**Background**

Packing halls and machine shops need to lift cartons, castings and trays between conveyors, pallets and machines all day. We need a floor-standing, three-axis linear gantry robot that carries a gripper over such a cell. The tool keeps its attitude; no wrist is wanted. We expect to build 40 a year.

**Goals**

- Payload 100 kg, gripper included.
- Working stroke at least 3.2 m along the cell and 0.9 m across it.
- Tool face to reach down to 400 mm above the floor and up to 1.45 m.
- Speed at least 0.8 m/s horizontally and 0.4 m/s vertically, reached within 0.5 s.
- Return to a taught point within 0.2 mm under the same load.
- The load stays up when power fails. An axis that runs away at full speed is stopped at its end without damage.

**Constraints**

- Space: 5.6 m by 2.6 m, 4.5 m high, all travel included.
- Conveyors enter from the long sides: at least 3.8 m wide and 1.6 m high, clear.
- Total mass below 2 t, on a concrete floor up to 10 mm out of level.
- 400 V three-phase, 4 kW of rated motor power; air at 6 bar through G1/4.
- Gripper interface: four M12 on a 160 mm square, dowels of 10 and 8 mm set 160 mm apart, G1/8 air.
- Two shifts, indoors, light dust, no coolant. The user fences the cell; stop category 1 to IEC 60204-1.
- The maker is a machine builder with sawing, plate cutting, folding, welding, turning, medium-size milling, grinding and painting. Suppliers cover castings, extrusions, mouldings, gears, heat treatment and automation parts.

---

## What moves, and how hard

I estimate 110 kg for the ram, 95 kg for the carriage and 245 kg for the bridge. With the payload, Z moves 210 kg, Y 305 kg and X 550 kg. Three cases size the machine:

- Z hangs 210 × 9.81 = 2,060 N on its drive all day.
- At the lowest point the tool is 1,745 mm below the lower guide blocks, so sideways acceleration bends the ram.
- With the carriage at the far end of its travel, one long beam carries about 3.65 kN at mid-span.

## Layout

| Choice | Taken | Rejected, and why |
|---|---|---|
| Support | Four columns, closed top frame, bridge between two beams | One beam with a cantilevered arm: 305 kg at 1.2 m twists a 250 × 150 × 5 tube over 4.65 m until the arm's end drops 1.9 mm, on top of the beam's sag |
| Long drive | Rack and pinion | Ball screw: 0.8 m/s at 20 mm lead is 2,400 rpm; a 28 mm root over 3.4 m whirls near 460 rpm |
| X drive | One motor, racks on both beams, cross-shaft | One rack: the far rack would pull a carriage 1,287 mm away, and 0.01 mm of give over the 208 mm between blocks becomes 0.06 mm there |
| Z | One ram sliding through the carriage | Telescope: a second set of guides adds play, and the headroom is there |

Column centres are 4,650 by 1,800 mm. The strokes are 3,600, 1,070 and 1,320 mm.

## Beams that lie flat

The long beams are 250 × 150 × 5 tube, lying flat. Upright they would be about 2.2 times as stiff, but the rail's bed reaches 110 mm inboard of the rail. On a 150 mm wide beam the rail would have to sit off-centre and twist it.

The price is sag. With its seat plate a beam has I = 2.1 × 10⁷ mm⁴, so 3,650 × 4,650³ / (48 × 210,000 × 2.1 × 10⁷) = 1.7 mm if the ends hinge, and a quarter of that if they are clamped. The truth lies between. It repeats under the same load, but a taught height shifts between loaded and empty.

## Straight rails on a frame we cannot mill

Our mills do not take a 4.9 m frame. Each X rail and rack therefore lies on three milled beds, 1,360 to 1,434 mm long. Each bed has shoulders for rail and rack, cut in one set-up. The beds are jacked level on the standing frame and bedded in 3 mm of epoxy, which takes up the weldment's error.

The bridge and ram can be milled, the ram's rail seats in two lengths that are then ground as one. We weld them, a contractor stress-relieves and straightens them, and then we mill their seats.

## Bridge and ram

The bridge is 150 × 250 × 6 tube, upright. At mid-span it sags 3,000 × 1,800³ / (48 × 210,000 × 4.0 × 10⁷) = 0.04 mm. The ram hangs 268 mm in front of the bridge's centre, so a closed section matters more for twist than for sag.

Size 30 profile rails serve all axes. The front X block at the far end carries about 5 kN, against a dynamic rating of about 38.7 kN in the catalogue.

The ram is 150 × 5 square tube. A 100 kg load accelerated at the brief's 1.6 m/s² at full drop bends it about 0.2 mm, so the tool needs time to settle.

## Force at each rack

Rated force is motor torque × ratio × efficiency / pinion radius; peak is three times that. "Needed" is for the brief's speed in 0.5 s, rotor inertia included.

| Axis | Motor, reducer, pinion | Needed | Rated / peak | Top speed |
|---|---|---|---|---|
| X | 1.5 kW, 10:1, 32 teeth | 1,100 N | 1,317 / 3,951 N | 1.0 m/s |
| Y | 1 kW, 10:1, 24 teeth | 580 N | 927 / 2,781 N | 1.0 m/s |
| Z | 1.5 kW, 20:1, 32 teeth | 2,060 N held, 2,700 N lifting off | 2,687 / 8,061 N | 0.5 m/s |

On X the pinion turns a 50-tooth wheel in the far rack, and a 40 × 3 tube drives a like wheel in the near one. With the carriage at the near end the shaft carries about 133 N m at peak, against couplings rated 180 N m. Its tube alone winds up by about 0.7 mm at the rack and springs back when acceleration ends.

Each wheel's shaft runs in two 6207 bearings, 80 mm apart. The outer one sees about 11 kN at peak. Two diaphragms inside the tube behind the X drive carry its forces from the back wall into the other three.

Teeth are cut 0.05 mm thin. A screw at each drive plate, bracket and bearing housing sets the mesh to 0.03 to 0.05 mm.

## Holding and stopping

The Z brake holds 12 × 20 / 0.032 = 7,500 N, 3.6 times the hanging load. There is no counterbalance, so the ram must be let down on its buffers before the Z motor comes off.

At 1 m/s, X carries an estimated 346 J with its rotor, against two dampers of 201 J; Y has 180 J against two of 140 J. On X that holds only with the motor cut off: if the X motor still pushes at peak, 3,951 N × 22 mm of stroke adds 87 J, and 433 J exceeds the pair's 402 J. On Y, 2,781 N × 20 mm adds 56 J, and 236 J stays within the pair's 280 J; the next smaller pair, of 112 J and 18 mm each, would be 6 J short. The larger ones are 3 mm taller, so the Y stops are 27 mm thick instead of 30, which keeps the full stroke. A Y stop's two M12 screws bear it: with a peak of twice the mean 11.8 kN, 51 mm from the seat and 15 mm between screws and edge, each gets 40 kN, against a proof load of 49 kN in class 8.8. The X dampers do not share evenly either: with the carriage at the far end, that side bears 3.65 of 5.4 kN, so its damper gets about 3.65 / 5.4 × 346 = 234 J against 201 J, even with the motor cut off. The two Z buffers at each end take 10 kN with an estimated 8 mm of squeeze, about 40 J. At 0.5 m/s the loaded ram has 26 J and its rotor about 70 J, so a full-speed blow overloads them. Slow-down switches act 80 mm before the X and Y limits.

Before release, X and Z therefore need stronger end dampers, with stops to suit, that take the blow with the motor still pushing and, on X, the heavier side's share: up to 234 + 87 = 321 J on one side. Only 4 mm lies between an X damper and the rail beneath it, which leaves no room for a wider one. Two abreast would load their stop about 1.6 times as hard, so the stop and the epoxy bond of its bed have to be worked out for that. Room for Z's is still to be found, as only 43 mm lies between carriage plate and ram; the model that follows has neither yet.

## Pieces, materials and processes at forty a year

Forty a year pays for no moulds or dies, so shapes come from stock, plate and sheet.

| Family | Material | Process and what it asks |
|---|---|---|
| Columns, beams, bridge, ram | S235 tube | Sawn, welded; vents or open corners in closed tubes |
| Base plates, gussets, column caps | S235 plate | Plasma-cut flat outlines |
| Saddles, carriage plate | S235 plate | Plasma-cut, drilled, reamed, ground on both faces |
| Beds | S235 normalised flat | Milled; lengths within the mill's travel |
| Drive plates, bracket, carriers | S235 | Milled, datum faces in one holding |
| Pinions, wheels | 16MnCr5 | Turned, hobbed, case-hardened, bore ground |
| Wheel shafts | C45 | Turned, ground |
| Bearing housings, tool adapter | Aluminium 6061-T6 | Milled, anodised |
| Boxes, trays, guards, covers | DC01 sheet | Laser-cut, folded |

Rails, blocks, racks, servos, reducers, couplings, dampers, switches and energy chains are bought.

## Cables and air

Fixed leads run from a box on one column, up inside it and along the far beam to sockets in its side. The flexing cables plug in there, so a worn one is changed without opening the frame. Three energy chains follow the axes. Air passes an isolating valve on the column and ends at the tool adapter.

## Assembly and service

1. Stand and level the columns; lower and bolt the top frame.
2. Level the beds, pour the epoxy; fit rails, racks and stops.
3. Lower the bridge, with its cross-shaft, onto its blocks; add the X drive and set the meshes.
4. Fit the carriage plate and Y drive, then the ram in a hoist, then the Z drive.
5. Fit chains, cables and covers.

Two self-powered lubricators feed felt pads on the racks, so two-shift running needs no daily oiling there.

## Check against the brief

| Target | Verdict |
|---|---|
| Payload 100 kg | Met on drive force: 2,060 N held, 2,687 N rated |
| Strokes 3.2 and 0.9 m | Met: 3.6 and 1.07 m |
| Tool face 400 mm to 1.45 m | Met: 318 to 1,638 mm |
| 0.8 and 0.4 m/s in 0.5 s | Met: 1.0 and 0.5 m/s available; Z uses some peak torque |
| Repeatability 0.2 mm | To be tested; reducer play, frame sway and settling all count |
| Load held without power | Met: brake 3.6 times the load |
| Runaway stopped | Missed on Z: nearly 100 J against about 40 J. Missed on X if the motor still pushes at peak: 433 J against 402 J. Missed on X with the carriage at one end, even with its drive cut off: the two dampers share the blow unevenly, and one gets about 234 J against 201 J. Y, even with its motor pushing (236 J against 280 J), and X with its drive cut off and the carriage at mid-span, are to be tested |
| 5.6 × 2.6 × 4.5 m | Met: 5.05 × 2.28 m, about 4.0 m with the ram up |
| Opening 3.8 × 1.6 m | Met: 4.25 m between base plates, 1.78 m high |
| Below 2 t | Met on an estimate of 1,730 kg, 1,280 kg of frame and 450 kg that moves; to be weighed |
| Floor 10 mm out | Met with levelling screws longer than 35 mm, for 25 mm of base plate and 10 mm of lift; each plate has four M16 threads for them, but the screws are not in the model |
| 4 kW | Met: 1.5 + 1 + 1.5 kW |
| Gripper and air interfaces | Met: four M12 on a 160 mm square, holes for 10 and 8 mm dowels 160 mm apart and G1/8 in the tool adapter; G1/4 at the air valve |
| Two shifts, light dust | To be tested; rails have wipers but no bellows, and the racks run open. The life of rails, bearings and gears has yet to be worked out for the user's cycle |
| Stop category 1 | To be tested; the stop button and brakes are on the robot, the safety relay is in the separate cabinet |

The weak spots I accept are beam sag, cross-shaft wind-up and the ram's settling time; end buffers that a runaway can overload I do not accept. The carriage plate's twelve dowel holes also lie too far apart for one close position tolerance; each pair is therefore held within 0.02 mm by itself, to match its carrier or buffer block, and all twelve are reamed in one holding, as a note on the plate's drawing asks.

design.py (build123d, millimetres) builds the pieces and their assembly, and ends with product, the parts list, where each made piece names the folder of its shop programs. Part 1 of 5:

FILE: design.py
"""Four-column gantry robot with three rack-and-pinion axes: X along the frame, Y along the bridge, Z through the carriage."""

import math
from dataclasses import dataclass

from build123d import *


X, Y, Z = Vector(1, 0, 0), Vector(0, 1, 0), Vector(0, 0, 1)
BOTH = (-1, 1)
ON_BASE = (Align.CENTER, Align.CENTER, Align.MIN)
HANGING = (Align.CENTER, Align.CENTER, Align.MAX)

# ---------------------------------------------------------------- Holes and folds

G_EIGHTH, G_QUARTER = 9.728, 13.157  # pipe threads, ISO 228
GLAND = 20  # M20 x 1.5, EN 60423
PITCH = {3: 0.5, 4: 0.7, 5: 0.8, 6: 1, 8: 1.25, 10: 1.5, 12: 1.75, 16: 2, GLAND: 1.5, G_EIGHTH: 0.907, G_QUARTER: 1.337}  # ISO 261
TAP_DRILL = {3: 2.5, 4: 3.3, 5: 4.2, 6: 5, 8: 6.8, 10: 8.5, 12: 10.2, 16: 14, GLAND: 18.5, G_EIGHTH: 8.8}
CLEARANCE = {3: 3.4, 4: 4.5, 5: 5.5, 6: 6.6, 8: 9, 10: 11, 12: 13.5, 16: 18}  # ISO 273, medium
COUNTERBORE = {3: 6, 4: 8, 5: 10, 6: 11, 8: 14, 10: 18, 12: 20}  # for ISO 4762 heads


@dataclass
class Holes:
    """Like holes that enter at the points `at` and run `along` for `depth`."""
    d: float
    at: list
    along: Vector
    depth: float
    kind: str = "drilled"  # or tapped, reamed
    blind: bool = False
    sink: float = 0  # diameter of the counterbore
    sunk: float = 0  # and its depth

    @property
    def drilled_depth(self):
        return self.depth + (3 * PITCH[self.d] if self.blind and self.kind == "tapped" else 0)

    def seats(self, *places):
        """Where the screw heads bear, on each placed copy of the piece."""
        return [place * Plane(Vector(p) + self.along * self.sunk, z_dir=-self.along).location for place in places for p in self.at]

    def threads(self):
        return [{"male": False, "d": self.d, "pitch": PITCH[self.d], "from": list(p), "to": list(Vector(p) + self.along * self.depth)} for p in self.at]


def clearance(m, at, along, depth):
    return Holes(CLEARANCE[m], at, along, depth)


def counterbored(m, at, along, depth, sunk=None):
    return Holes(CLEARANCE[m], at, along, depth, sink=COUNTERBORE[m], sunk=sunk or m + 1)


def tapped(m, at, along, depth, blind=False):
    return Holes(m, at, along, depth, "tapped", blind)


def reamed(d, at, along, depth, blind=False):
    return Holes(d, at, along, depth, "reamed", blind)


def dowelled(at, along):
    """Blind holes for one half of a dowel each."""
    return reamed(DOWEL, at, along, DOWEL_L / 2 + 1, blind=True)


def run_out(holes, place, wall):
    """The holes of a seat that is welded on at `place` go on through the tube's wall, to give room to tap, reamer and the screws' tips."""
    along = (place * Pos(holes.along)).position - place.position
    return Holes(holes.d, [(place * Pos(Vector(p) + holes.along * holes.depth)).position for p in holes.at], along, wall, holes.kind)


def drill(*patterns):
    """Cuts hole patterns into the part that is being built."""
    for holes in patterns:
        with Locations(*[Plane(p, z_dir=holes.along) for p in holes.at]):
            Cylinder(holes.d / 2, holes.depth, align=ON_BASE, mode=Mode.SUBTRACT)
            if holes.sink:
                Cylinder(holes.sink / 2, holes.sunk, align=ON_BASE, mode=Mode.SUBTRACT)
            if holes.drilled_depth > holes.depth:
                Cylinder(TAP_DRILL[holes.d] / 2, holes.drilled_depth, align=ON_BASE, mode=Mode.SUBTRACT)


def row(count, pitch, middle=0):
    return [middle + (k - (count - 1) / 2) * pitch for k in range(count)]


def square(side):
    return [(u * side / 2, v * side / 2) for u in BOTH for v in BOTH]


def on_diagonals(circle):
    return square(circle / math.sqrt(2))


def slab(xs, ys, zs):
    """Adds a block between two values of each coordinate to the part that is being built."""
    with Locations(Vector(sum(xs), sum(ys), sum(zs)) / 2):
        Box(*[abs(end - start) for start, end in (xs, ys, zs)])


def inset(corners, by):
    """The open outline that runs `by` to the left of the given one."""
    points = [Vector(p) for p in corners]
    lefts = [Z.cross((b - a).normalized()) for a, b in zip(points, points[1:])]
    moved = [p + (m + n) * (by / (1 + m.dot(n))) for p, m, n in zip(points, lefts[:1] + lefts, lefts + lefts[-1:])]
    return [(p.X, p.Y) for p in moved]


def nearest(sketch, point):
    return sketch.vertices().sort_by_distance(Vector(point))[0]


@dataclass
class Fold:
    """A bent strip: its outside runs through `corners` on `plane` and turns left at each; it is `width` wide about that plane."""
    plane: Plane
    corners: list
    thickness: float
    radii: list  # inside, one for each bend
    width: float

    def section(self):
        inside = inset(self.corners, self.thickness)
        with BuildSketch(self.plane) as section:
            Polygon(*self.corners, *inside[::-1], align=None)
            for outer, inner, radius in zip(self.corners[1:], inside[1:], self.radii):
                fillet(nearest(section, inner), radius)
                fillet(nearest(section, outer), radius + self.thickness)
        return section.sketch


# ---------------------------------------------------------------- Standard faces

# Size 30 profile rail and square block, ISO 12090-1 (HGR30, HGH30CA)
RAIL_W, RAIL_H, RAIL_PITCH, RAIL_SUNK = 28, 26, 80, 12
BLOCK_W, BLOCK_L, BLOCK_H, BLOCK_HOLES, BLOCK_SKIRT, BLOCK_THREAD = 60, 97, 45, 40, 6, 10
# The welded bridge and ram go out to a contractor, to be stress-relieved and straightened to 1.
# Their seats, pads and feet are then milled; what stays standing is a shoulder for rail or rack.
SEAT_FLAT, SEAT, GUIDE_SEAT = 15, 12, 11.5  # the flat that is welded on, a finished pad, a finished rail seat
SHIM = 1  # chosen from steps of 0.05 at assembly

# Module 2 racks of 24 x 24, DIN 867, with a screw at every twentieth tooth
MODULE, PRESSURE_ANGLE, BACKLASH = 2, 20, 0.05  # each gear's teeth are cut that much thin; the backlash screws set each mesh to 0.03 to 0.05
TOOTH = math.pi * MODULE
RACK, RACK_HOLE_HEIGHT, RACK_HOLE_TEETH, RACK_SUNK = 24, 8, 20, 7
RACK_PITCH_LINE = RACK - MODULE
RACK_FLAT, RACK_SHOULDER_W, RACK_DOWEL, RACK_DOWEL_L, RACK_DOWELS = 20, 8, 6, 32, 3  # the Y and Z racks lie against a shoulder and are pinned
PINION_TEETH, Y_PINION_TEETH, WHEEL_TEETH, GEAR_W = 32, 24, 50, 22
PINION_R, Y_PINION_R, WHEEL_R = (MODULE * teeth / 2 for teeth in (PINION_TEETH, Y_PINION_TEETH, WHEEL_TEETH))

BEARING_BORE, BEARING_D, BEARING_W, BEARING_INNER_D, BEARING_CORNER = 35, 72, 17, 46.9, 1.1  # 6207, ISO 15
KEYS = {22: (6, 6, 2.8), 32: (10, 8, 3.3), 35: (10, 8, 3.3)}  # DIN 6885 by shaft: width, height, depth in the hub
SLIP, PRESS = 0.02, 0.01  # taken off a shaft that slips in, added to one that is pressed
LEAD_IN, HUB_ROOT, KEYWAY_R = 0.5, 0.8, 0.5
DOWEL, DOWEL_L = 8, 20  # ISO 2338, m6
DOWEL_POSITION = 0.02  # the zone for a pair of dowel holes that is reamed apart from its mates
CLINCH_SHANK = 5.4  # self-clinching nut, M4
WASHER = {8: (8.4, 16, 1.6), 10: (10.5, 20, 2), 12: (13, 24, 2.5)}  # ISO 7089
TOOTHED_WASHER = (6.4, 11, 0.7)  # DIN 6798 A, drawn flat and without its teeth


@dataclass
class Servo:
    frame: float
    pilot: float
    circle: float
    bolt: int
    flange: float
    shaft: float
    reach: float
    body: float
    cap: float
    cap_length: float
    torque: float  # N m, rated
    rpm: int
    brake: float  # N m, spring-applied
    drum: float  # the rotor's diameter


@dataclass
class Reducer:
    frame: float
    pilot: float
    pilot_height: float
    circle: float
    bolt: int
    shaft: float
    shoulder: float
    reach: float
    length: float  # to the motor's flange, or to the input axis of the right-angle type
    adapter: float
    ratio: int
    efficiency: float
    servo: Servo
    neck: float = 0  # right-angle type: output axis to the motor's flange
    end_tapped: bool = False  # the shaft's end takes a screw, DIN 332 D


X_SERVO = Z_SERVO = Servo(130, 110, 145, 8, 12, 22, 55, 105, 100, 70, 4.77, 3000, 12, 65)
Y_SERVO = Servo(80, 70, 90, 6, 8, 19, 35, 100, 66, 42, 2.39, 4000, 4.5, 44)
X_REDUCER = Reducer(115, 110, 12, 130, 8, 32, 14, 65, 129, 50, 10, 0.92, X_SERVO, neck=185)
Y_REDUCER = Reducer(80, 70, 18, 85, 6, 22, 20, 56, 100, 30, 10, 0.95, Y_SERVO, end_tapped=True)
Z_REDUCER = Reducer(115, 110, 12, 130, 8, 32, 14, 65, 205, 55, 20, 0.92, Z_SERVO)
OVERLOAD, MOTOR_PILOT_H, MESH_EFFICIENCY = 3, 5, 0.98
POWER_PLUG, ENCODER_PLUG, SOCKET_H = 23, 17, 12  # M23 and M17 circular connectors
BULKHEAD_D, BULKHEAD_COLLAR, BULKHEAD_TAIL, STRAIGHT_PLUG_L = 26, 4, 12, 55

SWITCH_L, SWITCH_W, SWITCH_H, SWITCH_GAP, SWITCH_PLUG = 36, 18, 14, 3, (8, 10)
SWITCH_HOLES = [(-8, -5), (-8, 5)]
SWITCH_LEAD_HOLE, SWITCH_LEAD_X = 12, -42
OILER_L, OILER_W, OILER_H, OILER_HOLES, OILER_GAP = 30, 40, 20, 18, 0.1  # its felt reaches on into the teeth
CARRIAGE_OILER_W = 32
LUBRICATOR_L, LUBRICATOR_W, LUBRICATOR_H, LUBRICATOR_HOLES = 110, 60, 40, 90
HUB_L, HUB_W, HUB_H, HUB_HOLES = 80, 40, 30, 66  # the distributor that gathers the switch leads
CLEAT_L, CLEAT_W, CLEAT_H, CLEAT_HOLES, CLEAT_WAYS = 40, 16, 40, 26, {"Y power": (10, 29), "Y encoder": (7, 17)}  # each way's diameter and height
BUMPER_STUD, Z_BUMPER_SIZE = 12, (30, 40)  # diameter and height, on an M8 stud


@dataclass
class Damper:
    d: float
    height: float
    stud: int
    stroke: float
    joules: float


X_DAMPER, Y_DAMPER = Damper(54, 47, 12, 22, 201), Damper(47, 41, 12, 20, 140)

# ---------------------------------------------------------------- Axes

# Software limits. Past the slow-down switch, X or Y is held to 250 mm/s; from that speed it halts within 7 of the limit switch, short of the bumpers, 15 to 48 beyond.
# Should switches and brakes fail, each pair of dampers takes its loaded axis and its motor's rotor from 1 m/s (X 346 J, but only with its motor cut off and the carriage at mid-span; Y 180 J, or 236 J with its motor still pushing), with the blocks still on their rails.
# Each pair of Z buffers takes the drive's peak force and the loaded ram, 10 kN, with 8 of squeeze. The ram is let down on them before its motor comes off.
X_RANGE, Y_RANGE, Z_RANGE = (-1275, 2325), (-925, 145), (-460, 860)
SLOW_DOWN, OVERRUN = 80, 5  # the switches trip so far before and beyond a software limit
PAYLOAD = 100


def switch_places(flag, length, travel):
    """Limit, slow-down, slow-down and limit switch for a flag with its middle at `flag`; the first slow-down switch is also home."""
    low, high = flag - length / 2 + travel[0], flag + length / 2 + travel[1]
    return low - OVERRUN, low + SLOW_DOWN, high - SLOW_DOWN, high + OVERRUN


# ---------------------------------------------------------------- Columns

COLUMN_X, COLUMN_Y = 2325, 900
COLUMN, COLUMN_L = 200, 1715
COLUMN_WALL = 6
BASE, BASE_T, BASE_R = 400, 25, 40
ANCHOR_D, ANCHOR_SQUARE, LEVELLING_AT = 45, 300, (-115, 172)
ANCHOR_WASHER = (22, 60, 12)  # bore for an M20 stud, diameter, thickness
GUSSET_H, GUSSET_TOE, GUSSET_TIP, GUSSET_T, GUSSET_SNIPE = 395, 95, 12, 15, 12
CAP_L, CAP_W, CAP_T = 250, 350, 25
CAP_ROW, CAP_BOLTS, CAP_JACKS, JACK_L = 150, 45, 90, 60
CABLE_WAY = 50
COLUMN_TOP = BASE_T + COLUMN_L

BOX_W, BOX_D, BOX_H, BOX_T, BOX_Z, BOX_LIP = 190, 140, 190, 2, 855, 20
BOX_WAY_Z, BOX_SCREWS, BOX_COVER_SCREWS, EARTH_Z = -30, (90, 140), 130, -75
PANEL_SOCKET, PANEL_MOUTH, PANEL_CUTOUT, PANEL_SCREWS, PANEL_SOCKET_H = (93, 43), (73, 43), (65, 35), (83, 32), 29  # Han 10B bulkhead housing
PANEL_Y, PANEL_SOCKET_Z, STOP_BUTTON_Z, STOP_BUTTON_D = 70, (-60, -5), 56, 22
VALVE, VALVE_KNOB, VALVE_AT, VALVE_HOLES, VALVE_WAY = 50, 18, (-50, 980), 36, 16

LEVELLING_HOLES = tapped(16, [Vector(*LEVELLING_AT, BASE_T).rotate(Axis.Z, 90 * k) for k in range(4)], -Z, BASE_T)
CAP_BOLT_HOLES = clearance(16, [(u * CAP_BOLTS, v * CAP_ROW, 0) for u in BOTH for v in BOTH], Z, CAP_T)
CAP_JACK_HOLES = tapped(12, [(u * CAP_JACKS, v * CAP_ROW, 0) for u in BOTH for v in BOTH], Z, CAP_T)
FRAME_PLATE_HOLES = tapped(16, CAP_BOLT_HOLES.at, Z, CAP_T)
BOX_SCREW_PLACES = [(u * BOX_SCREWS[0] / 2, v * BOX_SCREWS[1] / 2) for u in BOTH for v in BOTH]
HARNESS_COLUMN_HOLES = [
    Holes(CABLE_WAY, [(0, COLUMN / 2, BOX_Z + BOX_WAY_Z - BASE_T)], -Y, COLUMN_WALL),
    Holes(VALVE_WAY, [(VALVE_AT[0], COLUMN / 2, VALVE_AT[1] - BASE_T)], -Y, COLUMN_WALL),
    tapped(6, [(u, COLUMN / 2, BOX_Z - BASE_T + v) for u, v in [*BOX_SCREW_PLACES, (0, EARTH_Z)]], -Y, COLUMN_WALL),
    tapped(5, [(x, COLUMN / 2, VALVE_AT[1] - BASE_T) for x in row(2, VALVE_HOLES, VALVE_AT[0])], -Y, COLUMN_WALL),
]
BOX_FOLD = Fold(Plane.XY, [(-BOX_W / 2 + BOX_LIP, BOX_D - BOX_T), (-BOX_W / 2, BOX_D - BOX_T), (-BOX_W / 2, 0), (BOX_W / 2, 0), (BOX_W / 2, BOX_D - BOX_T),
                           (BOX_W / 2 - BOX_LIP, BOX_D - BOX_T)], BOX_T, [BOX_T] * 4, BOX_H - 4 * BOX_T)
BOX_COVER_FOLD = Fold(Plane.YZ, [(0, -BOX_H / 2), (BOX_D, -BOX_H / 2), (BOX_D, BOX_H / 2), (0, BOX_H / 2)], BOX_T, [BOX_T] * 2, BOX_W)
BOX_MOUNT_HOLES = clearance(6, [(u, BOX_T, v) for u, v in BOX_SCREW_PLACES], -Y, BOX_T)
BOX_EARTH_HOLE = clearance(6, [(0, BOX_T, EARTH_Z)], -Y, BOX_T)  # kept free of paint
BOX_CUT_HOLES = [BOX_MOUNT_HOLES, BOX_EARTH_HOLE, Holes(CABLE_WAY, [(0, BOX_T, BOX_WAY_Z)], -Y, BOX_T), Holes(STOP_BUTTON_D + 0.5, [(BOX_W / 2, PANEL_Y, STOP_BUTTON_Z)], -X, BOX_T)]
BOX_LIP_PLACES = [(u * (BOX_W / 2 - BOX_LIP + 7), v * BOX_COVER_SCREWS / 2) for u in BOTH for v in BOTH]
BOX_NUT_HOLES = [
    Holes(CLINCH_SHANK, [(u, BOX_D - 2 * BOX_T, v) for u, v in BOX_LIP_PLACES], Y, BOX_T),
    Holes(CLINCH_SHANK, [(BOX_W / 2 - BOX_T, y, z) for y in row(2, PANEL_SCREWS[0], PANEL_Y) for middle in PANEL_SOCKET_Z for z in row(2, PANEL_SCREWS[1], middle)], X, BOX_T),
]
BOX_COVER_HOLES = clearance(4, [(u, BOX_D, v) for u, v in BOX_LIP_PLACES], -Y, BOX_T)


def tube_section(width, height, wall, plane=Plane.XY):
    """A cold-formed hollow section, EN 10219."""
    with BuildSketch(plane) as section:
        RectangleRounded(width, height, 2 * wall)
        RectangleRounded(width - 2 * wall, height - 2 * wall, wall, mode=Mode.SUBTRACT)
    return section.sketch


def make_base_plate():
    with BuildPart() as plate:
        with BuildSketch():
            RectangleRounded(BASE, BASE, BASE_R)
            with Locations((0, 0), *square(ANCHOR_SQUARE)):  # the middle hole drains the column
                Circle(ANCHOR_D / 2, mode=Mode.SUBTRACT)
        extrude(amount=BASE_T)
        drill(LEVELLING_HOLES)
    return plate.part


def make_anchor_washer():
    bore, diameter, thickness = ANCHOR_WASHER
    with BuildPart() as washer:
        Cylinder(diameter / 2, thickness, align=ON_BASE)
        Hole(bore / 2)
    return washer.part


def make_column_tube():
    with BuildPart() as tube:
        extrude(tube_section(COLUMN, COLUMN, COLUMN_WALL), COLUMN_L)
    return tube.part


def make_harness_column_tube():
    with BuildPart() as tube:
        add(make_column_tube())
        drill(*HARNESS_COLUMN_HOLES)
    return tube.part


def make_gusset():
    with BuildPart() as gusset:
        with BuildSketch(Plane.XZ):
            Polygon((GUSSET_SNIPE, 0), (GUSSET_TOE, 0), (GUSSET_TIP, GUSSET_H), (0, GUSSET_H), (0, GUSSET_SNIPE), align=None)
        extrude(amount=GUSSET_T / 2, both=True)
    return gusset.part


def cap_blank():
    with BuildSketch() as blank:
        Rectangle(CAP_L, CAP_W)
        Circle(CABLE_WAY, mode=Mode.SUBTRACT)
    return blank.sketch


def make_column_cap():
    with BuildPart() as cap:
        extrude(cap_blank(), CAP_T)
        drill(CAP_BOLT_HOLES, CAP_JACK_HOLES)
    return cap.part


def make_frame_plate():
    with BuildPart() as plate:
        extrude(cap_blank(), CAP_T)
        drill(FRAME_PLATE_HOLES)
    return plate.part


def make_column_box():
    with BuildPart() as box:
        extrude(BOX_FOLD.section(), BOX_FOLD.width / 2, both=True)
        with BuildSketch(Plane.YZ.offset(BOX_W / 2)):
            with Locations(*[(PANEL_Y, z) for z in PANEL_SOCKET_Z]):
                Rectangle(*PANEL_CUTOUT)
        extrude(amount=-BOX_T, mode=Mode.SUBTRACT)
        drill(*BOX_CUT_HOLES, *BOX_NUT_HOLES)
    return box.part


def make_column_box_cover():
    with BuildPart() as cover:
        extrude(BOX_COVER_FOLD.section(), BOX_COVER_FOLD.width / 2, both=True)
        drill(BOX_COVER_HOLES)
    return cover.part


# ---------------------------------------------------------------- Frame

BEAM_W, BEAM_H, BEAM_CAP_T, BEAM_CAP_H = 250, 150, 3, 160
BEAM_WALL, VENT = 5, 10
CAP_LUG, CAP_LUG_HOLES = (50, 8, 100), 60  # the far beam's caps come off, to draw its leads in
BEAM_L = 2 * COLUMN_X + CAP_L - 2 * BEAM_CAP_T
CROSS_BEAM_L = 2 * COLUMN_Y - BEAM_W
BEAM_Z = COLUMN_TOP + 2 * CAP_T + BEAM_H / 2
# No mill here takes the frame. Each X rail and its rack lie on three milled beds, which are levelled on the standing frame and bedded in epoxy
SEAT_PLATE_T, COMPOUND_T, BED_T = 5, 3, 12
SEAT_PLATE_Z = BEAM_Z + BEAM_H / 2 + SEAT_PLATE_T
X_SEAT_Z = SEAT_PLATE_Z + COMPOUND_T + BED_T
BED_SIDES, BED_JOINT, BED_GAP, BED_END = (-110, 30), 680, 1, 2115  # about the rail's middle
BED_RAIL_SHOULDER, BED_RACK_SHOULDER = 4, (20, 15)
BED_SCREWS, BED_SCREW_PITCH, BED_SCREW_Y, BED_SUNK, BED_JACK_X = 5, 300, (-34, 22), 7, 25
CORNER_LEG, CORNER_T, CORNER_SNIPE = 200, 12, 15
X_RAIL_L, X_RAIL_SCREWS = 4080, 51
X_RACK_TEETH, X_RACK_Y = 648, 792
X_STOP, X_STOP_X, X_STOP_BEVEL, X_STOP_HOLES, X_STOP_SUNK, X_BUMPER_Z = (60, 80, 75), 2075, 4, 40, 26, 57
X_SWITCH_Y = 842
HARNESS_EXIT_X, BULKHEAD_PITCH = 700, 40  # the chains' cables plug into the far beam
TROUGH_L, TROUGH_W, TROUGH_H, TROUGH_T, TROUGH_END = 1050, 112, 50, 2, 80
TROUGH_RIB_X, TROUGH_RIB_T, TROUGH_RIB_H, TROUGH_RIB_DROP = (-1500, -850, -430, 220), 8, 100, 25

# ---------------------------------------------------------------- Bridge

BRIDGE_X, BRIDGE_W, BRIDGE_H = -220, 150, 250
BRIDGE_WALL = 6
TUBE_NEAR, TUBE_FAR = -782, 900
DIAPHRAGM_Y, DIAPHRAGM_T, DIAPHRAGM_SNIPE, DIAPHRAGM_PLAY = (745, 803), 6, 12, 1  # inside the tube, behind the X drive's pads
SADDLE_L, SADDLE_T, X_BLOCK_X, X_BLOCK_SUNK, FOOT_T = 310, 24, 104, 8, 12  # the saddles are ground from 25 plate
SADDLE_Z = X_SEAT_Z + BLOCK_H
BRIDGE_Z = SADDLE_Z + SADDLE_T + FOOT_T + BRIDGE_H / 2
NEAR_SADDLE, FAR_SADDLE, FAR_SADDLE_BEVEL = (-1025, -680), (775, 1158), 25
SADDLE_NOTCH, SADDLE_R = (83, 820), 11  # room for the wheels
NEAR_FOOT, FAR_FOOT, FOOT_SCREW_X, FOOT_SCREW_SUNK = (-1000, -685), (780, 1050), 50, 10
NEAR_FOOT_SCREWS, FAR_FOOT_SCREWS, FOOT_DOWELS = (-715, -845, -965), (810, 900, 1010), (55, 935)
HOUSING_T, HOUSING_R, KNEE_R, WELD_GAP = 4, 6, 56, 0.2
NEAR_SHOULDER, NEAR_KNEE_Z, FAR_SHOULDER, FAR_KNEE_Z, FAR_WINDOW_Z = -815, -25, 945, 42, 24
CHEEK_VENT, CHEEK_VENT_AT = (65, 4), (-830, -32)
Y_SEAT, Y_STOP_PAD, Y_SEAT_H, Y_SHOULDER = (-788, 800), (808, 868), 220, SEAT_FLAT - GUIDE_SEAT
Y_RAIL_L, Y_RAIL_SCREWS, Y_RAIL_MIDDLE, Y_RAIL_Z = 1520, 19, 40, 85
Y_RACK_TEETH, Y_RACK_Z, Y_RACK_LEAD = 200, 41, 155  # the rack's back; teeth from its near end to the pinion
Y_RACK_RISE, Y_RACK_STRIP = 18, (22, 1260)  # the rack stands forward, over the reducer's shaft
Y_STOP, Y_STOP_Y, Y_STOP_HOLES, Y_STOP_DOWELS, Y_STOP_SUNK, Y_BUMPER = (65, 27, 100), (-773, 853), 24, 76, 14, (-51, 31)
Y_STOP_FACE = 12  # from the screws to the dampers' side; the other side lies 15 away, to bear the blow
Y_SWITCH_Z, BRIDGE_HUB = 81, (420, -25)
TRAY_L, TRAY_H, TRAY_END = 795, 35, 100
TRAY_RIB_Y, TRAY_RIB_T, TRAY_RIB_DEPTH, TRAY_RIB_RISE, TRAY_RIB_ARCH = (-500, 215, 545), 12, 18, 80, 35

# X drive: the reducer's pinion turns the far wheel, and the cross-shaft drives the near one; each wheel's shaft runs in two bearings
SHAFT_X, X_RACK_LEAD = 140, 262
SHAFT_Z = X_SEAT_Z + RACK_PITCH_LINE + WHEEL_R
X_PINION_Z = SHAFT_Z + WHEEL_R + PINION_R
X_MIDDLE = BRIDGE_X + SHAFT_X + (X_RACK_TEETH / 2 - X_RACK_LEAD) * TOOTH  # of racks, rails and beds
GEAR_FACE_Y = X_RACK_Y - GEAR_W / 2
PINION_HUB_D, PINION_HUB_L, Y_PINION_HUB_D, Y_PINION_HUB_L = 52, 28, 40, 15
WHEEL_HUB_D, WHEEL_HUB_L, WHEEL_NOSE_D, WHEEL_NOSE_L = 52, 18, 46, 13  # the nose bears on the bearing's inner ring
BEARING_Y = GEAR_FACE_Y - WHEEL_HUB_L - WHEEL_NOSE_L - BEARING_W
BEARING_SPAN, BEARING_FLOAT = 80, 0.2
BEARING_SEAT = BEARING_W + BEARING_FLOAT
BEARING_HOUSING_W, BEARING_HOUSING_Y = BEARING_SPAN + BEARING_W + BEARING_FLOAT, BEARING_Y + (BEARING_W - BEARING_SPAN) / 2
PAD_X = BRIDGE_W / 2 + SEAT - SHAFT_X  # the face of the pads on the bridge's back, from the shafts
BEARING_HOUSING_X, BEARING_HOUSING_Z = (PAD_X, 46), (-50, 118)
BEARING_SCREW_Y, BEARING_SCREW_Z = 60, (56, 100)
BEARING_PAD_W, BEARING_PAD_Z = 100, (30, 142)
RETAINER, RETAINER_T, RETAINER_R, RETAINER_BORE, RETAINER_SCREWS = 84, 3, 9, 64, 66
WHEEL_SHAFT_D, WHEEL_SHAFT_TAIL, WHEEL_KEY_L, WHEEL_KEY_AT = 45, 45, 40, 45
WHEEL_SHAFT_L = BEARING_W + WHEEL_NOSE_L + WHEEL_HUB_L + GEAR_W - 1
END_WASHER_D, END_WASHER_T = 42, 4
COUPLING_D, COUPLING_L, COUPLING_BORE, COUPLING_GAP = 80, 70, 25, 10
COUPLING_Y = BEARING_Y - BEARING_SPAN - WHEEL_SHAFT_TAIL - COUPLING_GAP / 2
SHAFT_TUBE_D, SHAFT_TUBE_WALL, STUB_PLUG, STUB_COLLAR, STUB_L = 40, 3, 25, 12, 55
SHAFT_TUBE_L = 2 * (COUPLING_Y - COUPLING_GAP / 2 - STUB_L - STUB_COLLAR)
X_REDUCER_Y = GEAR_FACE_Y + GEAR_W + PINION_HUB_L + X_REDUCER.shoulder
BRACKET_W, BRACKET_T, BRACKET_BEVEL, BRACKET_SUNK = 126, 35, 8, 15
BRACKET_LEG, BRACKET_LEG_H, BRACKET_LEG_R, BRACKET_SCREW_Z = 58, 140, 9, (84, 124)
BRACKET_PAD_W, BRACKET_PAD_Z = 40, (73, 163)
GUARD_T, GUARD_H, GUARD_REACH, GUARD_SCREWS, GUARD_LID_GAP = 2, 108, 70, 66, 5
X_FLAG, X_FLAG_X, X_FLAG_Y, X_FLAG_HOLES = (90, 34, 25), -108, 839, 44
X_SWITCH_X = switch_places(BRIDGE_X + X_FLAG_X, X_FLAG[0], X_RANGE)
BRIDGE_LUBRICATOR = (-60, 1062)  # beyond the beam, where a key reaches its screws
CLAMP_Z, CLAMP_SEAT, CLAMP_SCREW_L, CLAMP_WAY = 16, 5, 16, 10  # the screw in each reducer's clamp hub, and the way for its key

# ---------------------------------------------------------------- Carriage

CARRIAGE_Y, CARRIAGE_W, CARRIAGE_D, CARRIAGE_H, CARRIAGE_BOTTOM, CARRIAGE_BEVEL = 430, 420, 293, 520, -154, 35
COVER_T, COVER_NOTCH, COVER_SCREW_Z = 2, 10, (-64, 146, 326)  # the notch passes over the saddles
PLATE_T, PLATE_BOTTOM = 19, -134  # ground from 20 plate
PLATE_W, PLATE_TOP = CARRIAGE_W - 2 * COVER_T, CARRIAGE_BOTTOM + CARRIAGE_H
CARRIAGE_X = BRIDGE_X - BRIDGE_W / 2 - GUIDE_SEAT - BLOCK_H - PLATE_T
LID_OPENING = (-200, -120, 170)  # its front edge and its sides
LID_BAY = (-260, 100)  # the Z chain clears it even when every link above the top band leans back on its stop
RAM, RAM_X, Z_RAIL_X = 150, -118, 35  # the near rail lies that far before the ram's middle, the far one behind it
CARRIER_T, CARRIER_H, CARRIER_NOSE, CARRIER_BEVEL, Z_BLOCK_Z, Y_BLOCK_Y = 25, 60, 30, 2, (-103, 306), 140
CARRIER_FOOT, CARRIER_R, CARRIER_SCREWS, CARRIER_DOWELS = (25, 96), 11, (70, 36), 40
CARRIER_Y = RAM / 2 + GUIDE_SEAT + BLOCK_H + SHIM + CARRIER_T / 2  # the shims take up the tolerance of the ram's tube
PINION_WAY, CARRIAGE_WAY, CARRIAGE_WAY_AT, CLEAT_Y = 76, 32, (-158, 140), (-70, 70)
OIL_WAY, OIL_WAYS_AT = 8, [(30, 184), (55, 184), (55, 7)]  # Z's line, and Y's there and back
Y_DRIVE_AT = (-158, Y_RACK_Z - RACK_PITCH_LINE - Y_PINION_R)
Y_DRIVE_T, Y_DRIVE_PLATE, Y_DRIVE_EAR = 12, (90, 130), (78, 50)  # the backlash screw bears on the ear
Y_DRIVE_SCREWS = [(u * 20, v * 54) for u in BOTH for v in BOTH]
Z_RACK_Y = -65  # the rack's back
Z_DRIVE_AT = (Z_RACK_Y + RACK_PITCH_LINE + PINION_R, 276)
Z_DRIVE_T, Z_DRIVE_PLATE, Z_DRIVE_SCREWS = 15, (180, 140), [(u * 76, v * 45) for u in BOTH for v in BOTH]
DRIVE_PLATE_R, DRIVE_SLOT = 6, 3  # the slots set the backlash
PUSH_BLOCK, PUSH_BLOCK_HOLES, PUSH_HEIGHT, PUSH_GAP, PUSH_SCREW_L, Y_PUSH_Y = (40, 14, 14), 26, 7, 5, 25, -90
STRIKER, STRIKER_ENDS, STRIKER_HOLES = (18, 16), [(-124, 14), (44, 124)], [(-104, -42), (62, 104)]  # below and above the rack
BUFFER_BLOCK, BUFFER_BLOCK_HOLES, BUFFER_BLOCK_DOWELS = (40, 90, 30), 66, 28
BUFFER_X, BUFFER_Y, BUFFER_Z, BUFFER_PITCH = -21, 7, (-119, 336), 38
Z_FLAG, Z_FLAG_Z, Z_FLAG_HOLES = (68, 12, 50), 66, 24
Y_OILER_Y, Z_OILER_Z, CARRIAGE_LUBRICATOR = -20, 170, (175, 306)
ARM_Y, ARM_W, ARM_L, ARM_H, ARM_T, ARM_R, ARM_SCREWS = 131, 100, 450, 75, 8, 10, (60, 56)
ANGLE_T, ANGLE_FOOT, ANGLE_SCREW, ANGLE_SCREWS = 4, 40, 26, 24  # the small angles on the arm
Y_FLAG_W, Y_FLAG_DROP, Y_FLAG_SLOT, POST_W, POST_H = 96, 100, 4, 40, 115  # the slots set the switches' gap
Y_SWITCH_Y = switch_places(CARRIAGE_Y + ARM_Y, Y_FLAG_W, Y_RANGE)
DUCT_L, DUCT_W, DUCT_DROP, DUCT_T, DUCT_X = 255, 64, 35, 2, 192  # it carries the Y motor's cables over the bridge

# ---------------------------------------------------------------- Ram

RAM_Z, RAM_L, RAM_CAP_T = 850, 2250, 3
RAM_WALL = 5
Z_RAIL_L, Z_RAIL_SCREWS, Z_RAIL_MIDDLE, Z_STRIP_W = 1960, 25, 1213, 40
Z_STRIP_ENDS = [(-Z_RAIL_L / 2, 40), (41, Z_RAIL_L / 2)]  # two lengths for the mill's travel, ground as one
Z_RACK_TEETH, Z_RACK_LEAD, Z_RACK_STRIP = 250, 156, (20, 1570)
Z_RACK_START = BRIDGE_Z + Z_DRIVE_AT[1] - RAM_Z - Z_RACK_LEAD * TOOTH
Z_STOP, Z_STOP_AT, Z_STOP_HOLES, Z_STOP_DOWELS = (25, 120, 40), (-5, (208, 2228)), 80, 36
Z_SWITCH_Z, Z_SWITCH_X, SWITCH_PLATE = (485, 713, 1881), 62, (54, 110, 5)  # limit, home, limit
RAM_FLANGE, RAM_FLANGE_T, RAM_BORE, LIFTING_HOLE, LIFTING_HOLE_Z = 220, 12, 50, 12, 2230
RAM_CHEEK, RAM_BROW, RAM_CHEEK_T = (125, 105), (125, 85), 4
ADAPTER_H, ADAPTER_FLANGE_T, ADAPTER_BOSS, ADAPTER_R = 60, 15, 185, 12
ADAPTER_SCREWS, ADAPTER_SUNK, ADAPTER_DOWEL_Y, TOOL_SQUARE = 100, 21, 50, 160
TOOL_DOWELS = (10, 8)  # unlike, so that the tool goes on one way only
AIR_PORT, AIR_BORE, AIR_WAY, RAM_HUB, RAM_WAY, RAM_WAY_AT = (-97, 97), 6, 16, (-25, 26), 20, (-25, 110)
BAND_Z, BAND_H, BAND_T, BAND_LEG, BAND_PLAY = (478, 1028, 1373), 45, 2, 44, 2
CHAIN_GUIDE_Z = (235, 1395)  # it closes the bands on the side to which the chain folds

# ---------------------------------------------------------------- Energy chains


@dataclass
class LinkSize:
    pitch: float
    width: float
    height: float
    cheek: float
    bar: float
    bolt: int
    bolts: float
    least_radius: float
    swing: float  # degrees by which a link can turn on the next
    sag: float = 1.3  # and back; the moulded stops are left out
    proud: float = 2  # an end link's bars stand that much higher, to seat it

    @property
    def seat(self):
        return self.height / 2 + self.proud


@dataclass
class Chain:
    """From its fixed end it runs `out` for `fixed` links, turns `across` in `bend` links and comes back with `moving` links; the `still` ones after them never bend."""
    name: str
    size: LinkSize
    centre: Vector
    out: Vector
    across: Vector
    fixed: int
    bend: int
    moving: int
    still: int
    closes: int  # the pin at which the links from both ends meet
    on: str
    to: str

    @property
    def hinged(self):
        return self.fixed + self.bend + self.moving

    @property
    def radius(self):
        return self.size.pitch / 2 / math.sin(math.pi / 2 / self.bend)

    def turns(self, gained=0):
        """Degrees at the pin before each link, when the fixed run has gained so many links."""
        full = 180 / self.bend
        return [0] * (1 + self.fixed + gained) + [full / 2] + [full] * (self.bend - 1) + [full / 2] + [0] * (self.moving + self.still - gained)

    def links(self):
        """The planes of all links, from the fixed end link to the moving one."""
        pin, heading, planes = self.centre - self.across * self.radius - self.out * (self.fixed + 1) * self.size.pitch, 0, []
        for turn in self.turns():
            heading += math.radians(turn)
            ahead = self.out * math.cos(heading) + self.across * math.sin(heading)
            planes.append(Plane(pin, x_dir=ahead, z_dir=self.across * math.cos(heading) - self.out * math.sin(heading)))
            pin += ahead * self.size.pitch
        return planes

    def middle(self, k):
        link = self.links()[k]
        return link.origin + link.x_dir * self.size.pitch / 2

    def body(self, k):
        return self.on if k == 0 else self.to if k > self.hinged else f"{self.name} chain {k}"


WIDE_LINK = LinkSize(77.5, 100, 50, 6, 7, 6, 40, 125, 37)
NARROW_LINK = LinkSize(72, 44, 40, 5, 6, 5, 14, 125, 34)
X_CHAIN = Chain("X", WIDE_LINK, Vector(-950, 1105, 1983), -X, Z, 16, 6, 9, 0, 15, "frame", "bridge")
Y_CHAIN = Chain("Y", WIDE_LINK, Vector(45, -288, 2181), -Y, Z, 2, 5, 8, 2, 16, "bridge", "carriage")
Z_CHAIN = Chain("Z", NARROW_LINK, Vector(-331, CARRIAGE_Y + 138, 2763), Z, -X, 4, 8, 7, 17, 20, "carriage", "ram")

TROUGH_AT = X_CHAIN.middle(0) - Z * WIDE_LINK.seat
TRAY_AT = Y_CHAIN.middle(0) - Z * WIDE_LINK.seat
ARM_AT = Vector(CARRIAGE_X + PLATE_T, CARRIAGE_Y + ARM_Y, Y_CHAIN.middle(-1).Z + WIDE_LINK.seat)
POST_AT = Vector(Z_CHAIN.middle(0).X + NARROW_LINK.seat, Z_CHAIN.centre.Y, ARM_AT.Z + ARM_T)
Y_FLAG_AT = Vector(BRIDGE_X + BRIDGE_W / 2 + SWITCH_H + SWITCH_GAP, ARM_AT.Y, ARM_AT.Z)
CHAIN_BRACKET_AT = Vector(X_CHAIN.middle(-1).X, FAR_SADDLE[1], SADDLE_Z)
CHAIN_BRACKET_W, CHAIN_BRACKET_T, CHAIN_BRACKET_REACH, CHAIN_BRACKET_SCREWS = 70, 4, 90, 40

# ---------------------------------------------------------------- Frame pieces


def rack_screws(teeth):
    """Distances of a rack's screws from its end."""
    return row(teeth // RACK_HOLE_TEETH, RACK_HOLE_TEETH * TOOTH, teeth * TOOTH / 2)


def rack_dowels(teeth):
    """Distances of a rack's dowels from its end: beside the first, the middle and the last screw."""
    screws = rack_screws(teeth)
    return [screws[k * (len(screws) - 1) // (RACK_DOWELS - 1)] + RACK for k in range(RACK_DOWELS)]


def bed_ends(end):
    """Of the middle bed (0), or of the one at an end (-1, 1)."""
    return (end * (BED_JOINT + BED_GAP), end * BED_END) if end else (-BED_JOINT, BED_JOINT)


def bed_screw_places(*ends):
    return [(x, y) for end in ends for y in BED_SCREW_Y for x in row(BED_SCREWS, BED_SCREW_PITCH, sum(bed_ends(end)) / 2)]


def seat_plate_holes(side):
    return tapped(6, [(X_MIDDLE + x, side * y, 0) for x, y in bed_screw_places(*BED_LOTS)], -Z, SEAT_PLATE_T)


def beam_run_outs(side):
    return run_out(seat_plate_holes(side), Pos(Z=SEAT_PLATE_Z - BEAM_Z), BEAM_WALL)


def bed_holes(end, switches=False):
    low, high = sorted(bed_ends(end))
    holes = {
        "rail": tapped(8, [(x, 0, 0) for x in row(X_RAIL_SCREWS, RAIL_PITCH) if low < x < high], -Z, BED_T),
        "rack": tapped(6, [(x, BED_RACK_Y, RACK_HOLE_HEIGHT) for x in row(X_RACK_TEETH // RACK_HOLE_TEETH, RACK_HOLE_TEETH * TOOTH) if low < x < high], Y, BED_RACK_SHOULDER[0]),
    }
    for name, line, top in zip(("inner", "outer"), BED_SCREW_Y, (BED_RAIL_SHOULDER, 0)):
        places = [(x, y, top) for x, y in bed_screw_places(end) if y == line]
        holes[name] = counterbored(6, places, -Z, BED_T + top, BED_SUNK + top)
        holes[f"{name} jacks"] = tapped(6, [(x + BED_JACK_X, y, z) for x, y, z in places], -Z, BED_T + top)  # their screws come out once the epoxy has set
    if end:
        holes["stop"] = tapped(10, [(end * X_STOP_X, y, 0) for y in row(2, X_STOP_HOLES)], -Z, BED_T)
        holes["dowels"] = reamed(DOWEL, [(x, 0, 0) for x in row(2, X_STOP_HOLES, end * X_STOP_X)], -Z, BED_T)
    if switches:
        places = [(x - X_MIDDLE, y) for x, y in X_SWITCH_PLACES if low < x - X_MIDDLE < high]
        holes["switches"] = tapped(3, [(x + u, y + v, BED_RAIL_SHOULDER) for x, y in places for u, v in SWITCH_HOLES], -Z, 7, blind=True)
        holes["leads"] = Holes(SWITCH_LEAD_HOLE, [(x + SWITCH_LEAD_X, y, BED_RAIL_SHOULDER) for x, y in places], -Z, BED_T + BED_RAIL_SHOULDER)
    return holes


BED_LOTS, BED_RACK_Y = (-1, 0, 1), X_RACK_Y + RACK / 2 - COLUMN_Y
X_SWITCH_PLACES = [(x, X_SWITCH_Y - COLUMN_Y) for x in X_SWITCH_X]
X_LEAD_HOLES = Holes(SWITCH_LEAD_HOLE, [(x + SWITCH_LEAD_X, y, 0) for x, y in X_SWITCH_PLACES], -Z, SEAT_PLATE_T)
BEAM_VENTS = Holes(VENT, [(-COLUMN_X, 0, -BEAM_H / 2)], Z, BEAM_WALL)
CAP_LUG_X = (BEAM_L - CAP_LUG[0]) / 2
CAP_LUG_THREADS = tapped(5, [(0, CAP_LUG[1] / 2, z) for z in row(2, CAP_LUG_HOLES)], -Y, CAP_LUG[1])
BEAM_CAP_HOLES = clearance(5, [(u * CAP_LUG_X, BEAM_W / 2, z) for u in BOTH for z in row(2, CAP_LUG_HOLES)], -Y, BEAM_WALL)
FAR_BEAM_HOLES = [
    Holes(CABLE_WAY, [(COLUMN_X, 0, -BEAM_H / 2)], Z, BEAM_WALL),
    tapped(GLAND, [(x, BEAM_W / 2, z) for x in row(3, BULKHEAD_PITCH, HARNESS_EXIT_X) for z in row(3, BULKHEAD_PITCH)], -Y, BEAM_WALL),
    BEAM_CAP_HOLES,
]
BEAM_LEAD_HOLES = run_out(X_LEAD_HOLES, Pos(Z=SEAT_PLATE_Z - BEAM_Z), BEAM_WALL)
CROSS_BEAM_VENT = Holes(VENT, [(0, 0, -BEAM_H / 2)], Z, BEAM_WALL)
X_STOP_SCREW_HOLES = counterbored(10, [(0, y, X_STOP[2]) for y in row(2, X_STOP_HOLES)], -Z, X_STOP[2], X_STOP_SUNK)
X_STOP_DOWEL_HOLES = dowelled([(x, 0, 0) for x in row(2, X_STOP_HOLES)], Z)
X_STOP_BUMPER_HOLE = tapped(X_DAMPER.stud, [(X_STOP[0] / 2, 0, X_BUMPER_Z)], -X, BUMPER_STUD + 3, blind=True)


def channel(plane, height, length):
    return Fold(plane, [(-TROUGH_W / 2, height), (-TROUGH_W / 2, -TROUGH_T), (TROUGH_W / 2, -TROUGH_T), (TROUGH_W / 2, height)], TROUGH_T, [TROUGH_T] * 2, length)


TROUGH_FOLD = channel(Plane.YZ, TROUGH_H, TROUGH_L)
TROUGH_HOLES = clearance(6, [(TROUGH_L / 2 - TROUGH_END, y, -TROUGH_T) for y in row(2, WIDE_LINK.bolts)], Z, TROUGH_T)


def long_beam(*holes):
    with BuildPart() as beam:
        extrude(tube_section(BEAM_W, BEAM_H, BEAM_WALL, Plane.YZ), BEAM_L / 2, both=True)
        drill(*holes)
    return beam.part


def make_near_beam():
    return long_beam(BEAM_VENTS, beam_run_outs(-1))


def make_far_beam():
    return long_beam(*FAR_BEAM_HOLES, BEAM_LEAD_HOLES, beam_run_outs(1))


def make_cross_beam():
    with BuildPart() as beam:
        extrude(tube_section(BEAM_W, BEAM_H, BEAM_WALL, Plane.XZ), CROSS_BEAM_L / 2, both=True)
        drill(CROSS_BEAM_VENT)
    return beam.part


def seat_plate(*holes):
    with BuildPart() as plate:  # stitch-welded; the beam is then straightened to 1.5, which the epoxy takes up
        Box(BEAM_L, BEAM_W, SEAT_PLATE_T, align=HANGING)
        drill(*holes)
    return plate.part


def make_near_seat_plate():
    return seat_plate(seat_plate_holes(-1))


def make_far_seat_plate():
    return seat_plate(seat_plate_holes(1), X_LEAD_HOLES)


def x_bed(end, switches=False):
    """Seats and shoulders of rail and rack are milled in one set-up; +Y points away from the frame's middle."""
    ends, (shoulder_w, shoulder_h) = bed_ends(end), BED_RACK_SHOULDER
    under_rail = (ends[0], end * X_RAIL_L / 2) if end else ends
    with BuildPart() as bed:
        slab(ends, BED_SIDES, (-BED_T, 0))
        slab(under_rail, (BED_RACK_Y, -RAIL_W / 2), (0, BED_RAIL_SHOULDER))
        slab(under_rail, (BED_RACK_Y, BED_RACK_Y + shoulder_w), (0, shoulder_h))
        drill(*bed_holes(end, switches).values())
    return bed.part


def make_middle_bed():
    return x_bed(0)


def make_near_left_bed():
    return x_bed(1)


def make_near_right_bed():
    return x_bed(-1)


def make_far_left_bed():
    return x_bed(-1, switches=True)


def make_far_right_bed():
    return x_bed(1, switches=True)


def make_bedding(side):
    """The epoxy between a seat plate and its beds, as it has set."""
    with BuildPart() as layer:
        with BuildSketch():
            with Locations((X_MIDDLE, side * sum(BED_SIDES) / 2)):
                Rectangle(2 * BED_END, BED_SIDES[1] - BED_SIDES[0])
            with Locations(*seat_plate_holes(side).at):
                Circle(CLEARANCE[6] / 2, mode=Mode.SUBTRACT)
            if side > 0:
                with Locations(*X_LEAD_HOLES.at):
                    Circle(SWITCH_LEAD_HOLE / 2, mode=Mode.SUBTRACT)
        extrude(amount=COMPOUND_T)
    return layer.part


def make_beam_cap():
    with BuildPart() as cap:
        with BuildSketch(Plane.YZ) as outline:
            with Locations((0, (BEAM_CAP_H - BEAM_H) / 2)):
                Rectangle(BEAM_W, BEAM_CAP_H)
            fillet(outline.vertices(), BEAM_CAP_T)
        extrude(amount=BEAM_CAP_T / 2, both=True)
    return cap.part


def make_cap_lug():
    with BuildPart() as lug:  # welded to its cap on the side away from the beam's wall
        Box(*CAP_LUG)
        drill(CAP_LUG_THREADS)
    return lug.part


def make_corner_plate():
    with BuildPart() as plate:
        with BuildSketch():
            Polygon((CORNER_SNIPE, 0), (CORNER_LEG, 0), (CORNER_LEG, CORNER_SNIPE), (CORNER_SNIPE, CORNER_LEG), (0, CORNER_LEG), (0, CORNER_SNIPE), align=None)
        extrude(amount=CORNER_T / 2, both=True)
    return plate.part


def make_trough_rib():
    beam, wall = COLUMN_Y + BEAM_W / 2 - TROUGH_AT.Y, -TROUGH_W / 2 - 1
    with BuildPart() as rib:
        with BuildSketch(Plane.YZ):
            Polygon((beam, -TROUGH_RIB_DROP), (-wall, -TROUGH_RIB_DROP / 2), (-wall, 0), (wall, 0), (wall, TROUGH_RIB_H), (beam, TROUGH_RIB_H), align=None)
        extrude(amount=TROUGH_RIB_T / 2, both=True)
    return rib.part


def make_trough():
    with BuildPart() as trough:
        extrude(TROUGH_FOLD.section(), TROUGH_L / 2, both=True)
        drill(TROUGH_HOLES)
    return trough.part

def make_x_stop():
    with BuildPart() as stop:
        with BuildSketch() as outline:
            Rectangle(*X_STOP[:2])
            chamfer(outline.vertices(), X_STOP_BEVEL)
        extrude(amount=X_STOP[2])
        drill(X_STOP_SCREW_HOLES, X_STOP_DOWEL_HOLES, X_STOP_BUMPER_HOLE)
    return stop.part


# ---------------------------------------------------------------- Bridge pieces


def y_stop_seat_holes(y):
    return [tapped(12, [(-Y_SHOULDER, y, z) for z in row(2, Y_STOP_HOLES)], X, SEAT_FLAT), dowelled([(-Y_SHOULDER, y, z) for z in row(2, Y_STOP_DOWELS)], X)]


def push_block_z(top):
    """Of the push block above a housing or bracket."""
    return top + PUSH_GAP + PUSH_BLOCK[1] / 2


def pad_holes(m, screws, top):
    """In a pad on the bridge's back, about the shaft that it carries."""
    return [tapped(m, [(PAD_X, y, z) for y, z in screws], -X, SEAT), tapped(5, [(PAD_X, y, push_block_z(top)) for y in row(2, PUSH_BLOCK_HOLES)], -X, SEAT)]


Y_RACK_START = CARRIAGE_Y + Y_DRIVE_AT[0] - Y_RACK_LEAD * TOOTH
Y_SEAT_HOLES = [tapped(8, [(0, y, z) for z in row(2, 2 * Y_RAIL_Z) for y in row(Y_RAIL_SCREWS, RAIL_PITCH, Y_RAIL_MIDDLE)], X, GUIDE_SEAT), *y_stop_seat_holes(Y_STOP_Y[0])]
Y_STOP_PAD_HOLES = y_stop_seat_holes(Y_STOP_Y[1])
RACK_DOWEL_DEPTH = RACK_DOWEL_L - RACK + 0.5
Y_RACK_STRIP_HOLES = [
    tapped(6, [(-Y_RACK_RISE, Y_RACK_START + y, Y_RACK_Z - RACK_HOLE_HEIGHT) for y in rack_screws(Y_RACK_TEETH)], X, 9.5, blind=True),
    reamed(RACK_DOWEL, [(-Y_RACK_RISE, Y_RACK_START + y, Y_RACK_Z - RACK_HOLE_HEIGHT) for y in rack_dowels(Y_RACK_TEETH)], X, RACK_DOWEL_DEPTH, blind=True),
]
BEARING_SCREWS = [(y, z) for y in row(2, BEARING_SCREW_Y) for z in BEARING_SCREW_Z]
BEARING_PAD_HOLES = pad_holes(10, BEARING_SCREWS, BEARING_HOUSING_Z[1])
BRACKET_PAD_HOLES = pad_holes(12, [(0, z) for z in BRACKET_SCREW_Z], BRACKET_LEG_H)
BEARING_PADS = [Pos(SHAFT_X, v * BEARING_HOUSING_Y, SHAFT_Z - BRIDGE_Z) for v in BOTH]
BRACKET_PAD = Pos(SHAFT_X, X_REDUCER_Y - BRACKET_T / 2, X_PINION_Z - BRIDGE_Z)
BRIDGE_TUBE_HOLES = [
    tapped(3, [(BRIDGE_W / 2, y + v, Y_SWITCH_Z + u) for y in Y_SWITCH_Y for u, v in SWITCH_HOLES], -X, BRIDGE_WALL),
    tapped(4, [(BRIDGE_W / 2, y, BRIDGE_HUB[1]) for y in row(2, HUB_HOLES, BRIDGE_HUB[0])], -X, BRIDGE_WALL),
    *[run_out(holes[0], Pos(X=-BRIDGE_W / 2 - GUIDE_SEAT), BRIDGE_WALL) for holes in (Y_SEAT_HOLES, Y_STOP_PAD_HOLES)],
    *[run_out(holes, pad, BRIDGE_WALL) for holes in BEARING_PAD_HOLES for pad in BEARING_PADS],
    *[run_out(holes, BRACKET_PAD, BRIDGE_WALL) for holes in BRACKET_PAD_HOLES],
]
Y_STOP_SCREW_HOLES = counterbored(12, [(-Y_STOP[0], 0, z) for z in row(2, Y_STOP_HOLES)], X, Y_STOP[0], Y_STOP_SUNK)
Y_STOP_DOWEL_HOLES = dowelled([(0, 0, z) for z in row(2, Y_STOP_DOWELS)], -X)
Y_STOP_BUMPER_HOLES = tapped(Y_DAMPER.stud, [(Y_BUMPER[0], Y_STOP_FACE, v * Y_BUMPER[1]) for v in BOTH], -Y, BUMPER_STUD + 3, blind=True)  # in line with the carriage plate's edge
NEAR_NOSE_FOLD = Fold(Plane.YZ, [(0, BRIDGE_H / 2), (NEAR_SHOULDER - TUBE_NEAR, BRIDGE_H / 2), (NEAR_FOOT[0] - TUBE_NEAR, NEAR_KNEE_Z), (NEAR_FOOT[0] - TUBE_NEAR, -BRIDGE_H / 2)],
                      HOUSING_T, [HOUSING_R, KNEE_R], BRIDGE_W)
FAR_NOSE_FOLD = Fold(Plane.YZ, [(FAR_FOOT[1] - TUBE_FAR, -BRIDGE_H / 2), (FAR_FOOT[1] - TUBE_FAR, FAR_KNEE_Z), (FAR_SHOULDER - TUBE_FAR, BRIDGE_H / 2), (0, BRIDGE_H / 2)],
                     HOUSING_T, [HOUSING_R] * 2, BRIDGE_W)
FAR_NOSE_KEY_WAY = Holes(CLAMP_WAY + 4, [(SHAFT_X - X_REDUCER.neck + CLAMP_Z, FAR_FOOT[1] - TUBE_FAR, X_PINION_Z - BRIDGE_Z + X_SERVO.shaft / 2 + CLAMP_SEAT)], -Y, HOUSING_T)
TRAY_FOLD = channel(Plane.XZ, TRAY_H, TRAY_L)
TRAY_HOLES = clearance(6, [(x, TRAY_L / 2 - TRAY_END, -TROUGH_T) for x in row(2, WIDE_LINK.bolts)], Z, TROUGH_T)
CHAIN_BRACKET_H = X_CHAIN.middle(-1).Z + WIDE_LINK.seat + CHAIN_BRACKET_T - SADDLE_Z
CHAIN_BRACKET_FOLD = Fold(Plane.YZ, [(CHAIN_BRACKET_T, 0), (CHAIN_BRACKET_T, CHAIN_BRACKET_H), (-CHAIN_BRACKET_REACH, CHAIN_BRACKET_H)], CHAIN_BRACKET_T, [CHAIN_BRACKET_T], CHAIN_BRACKET_W)
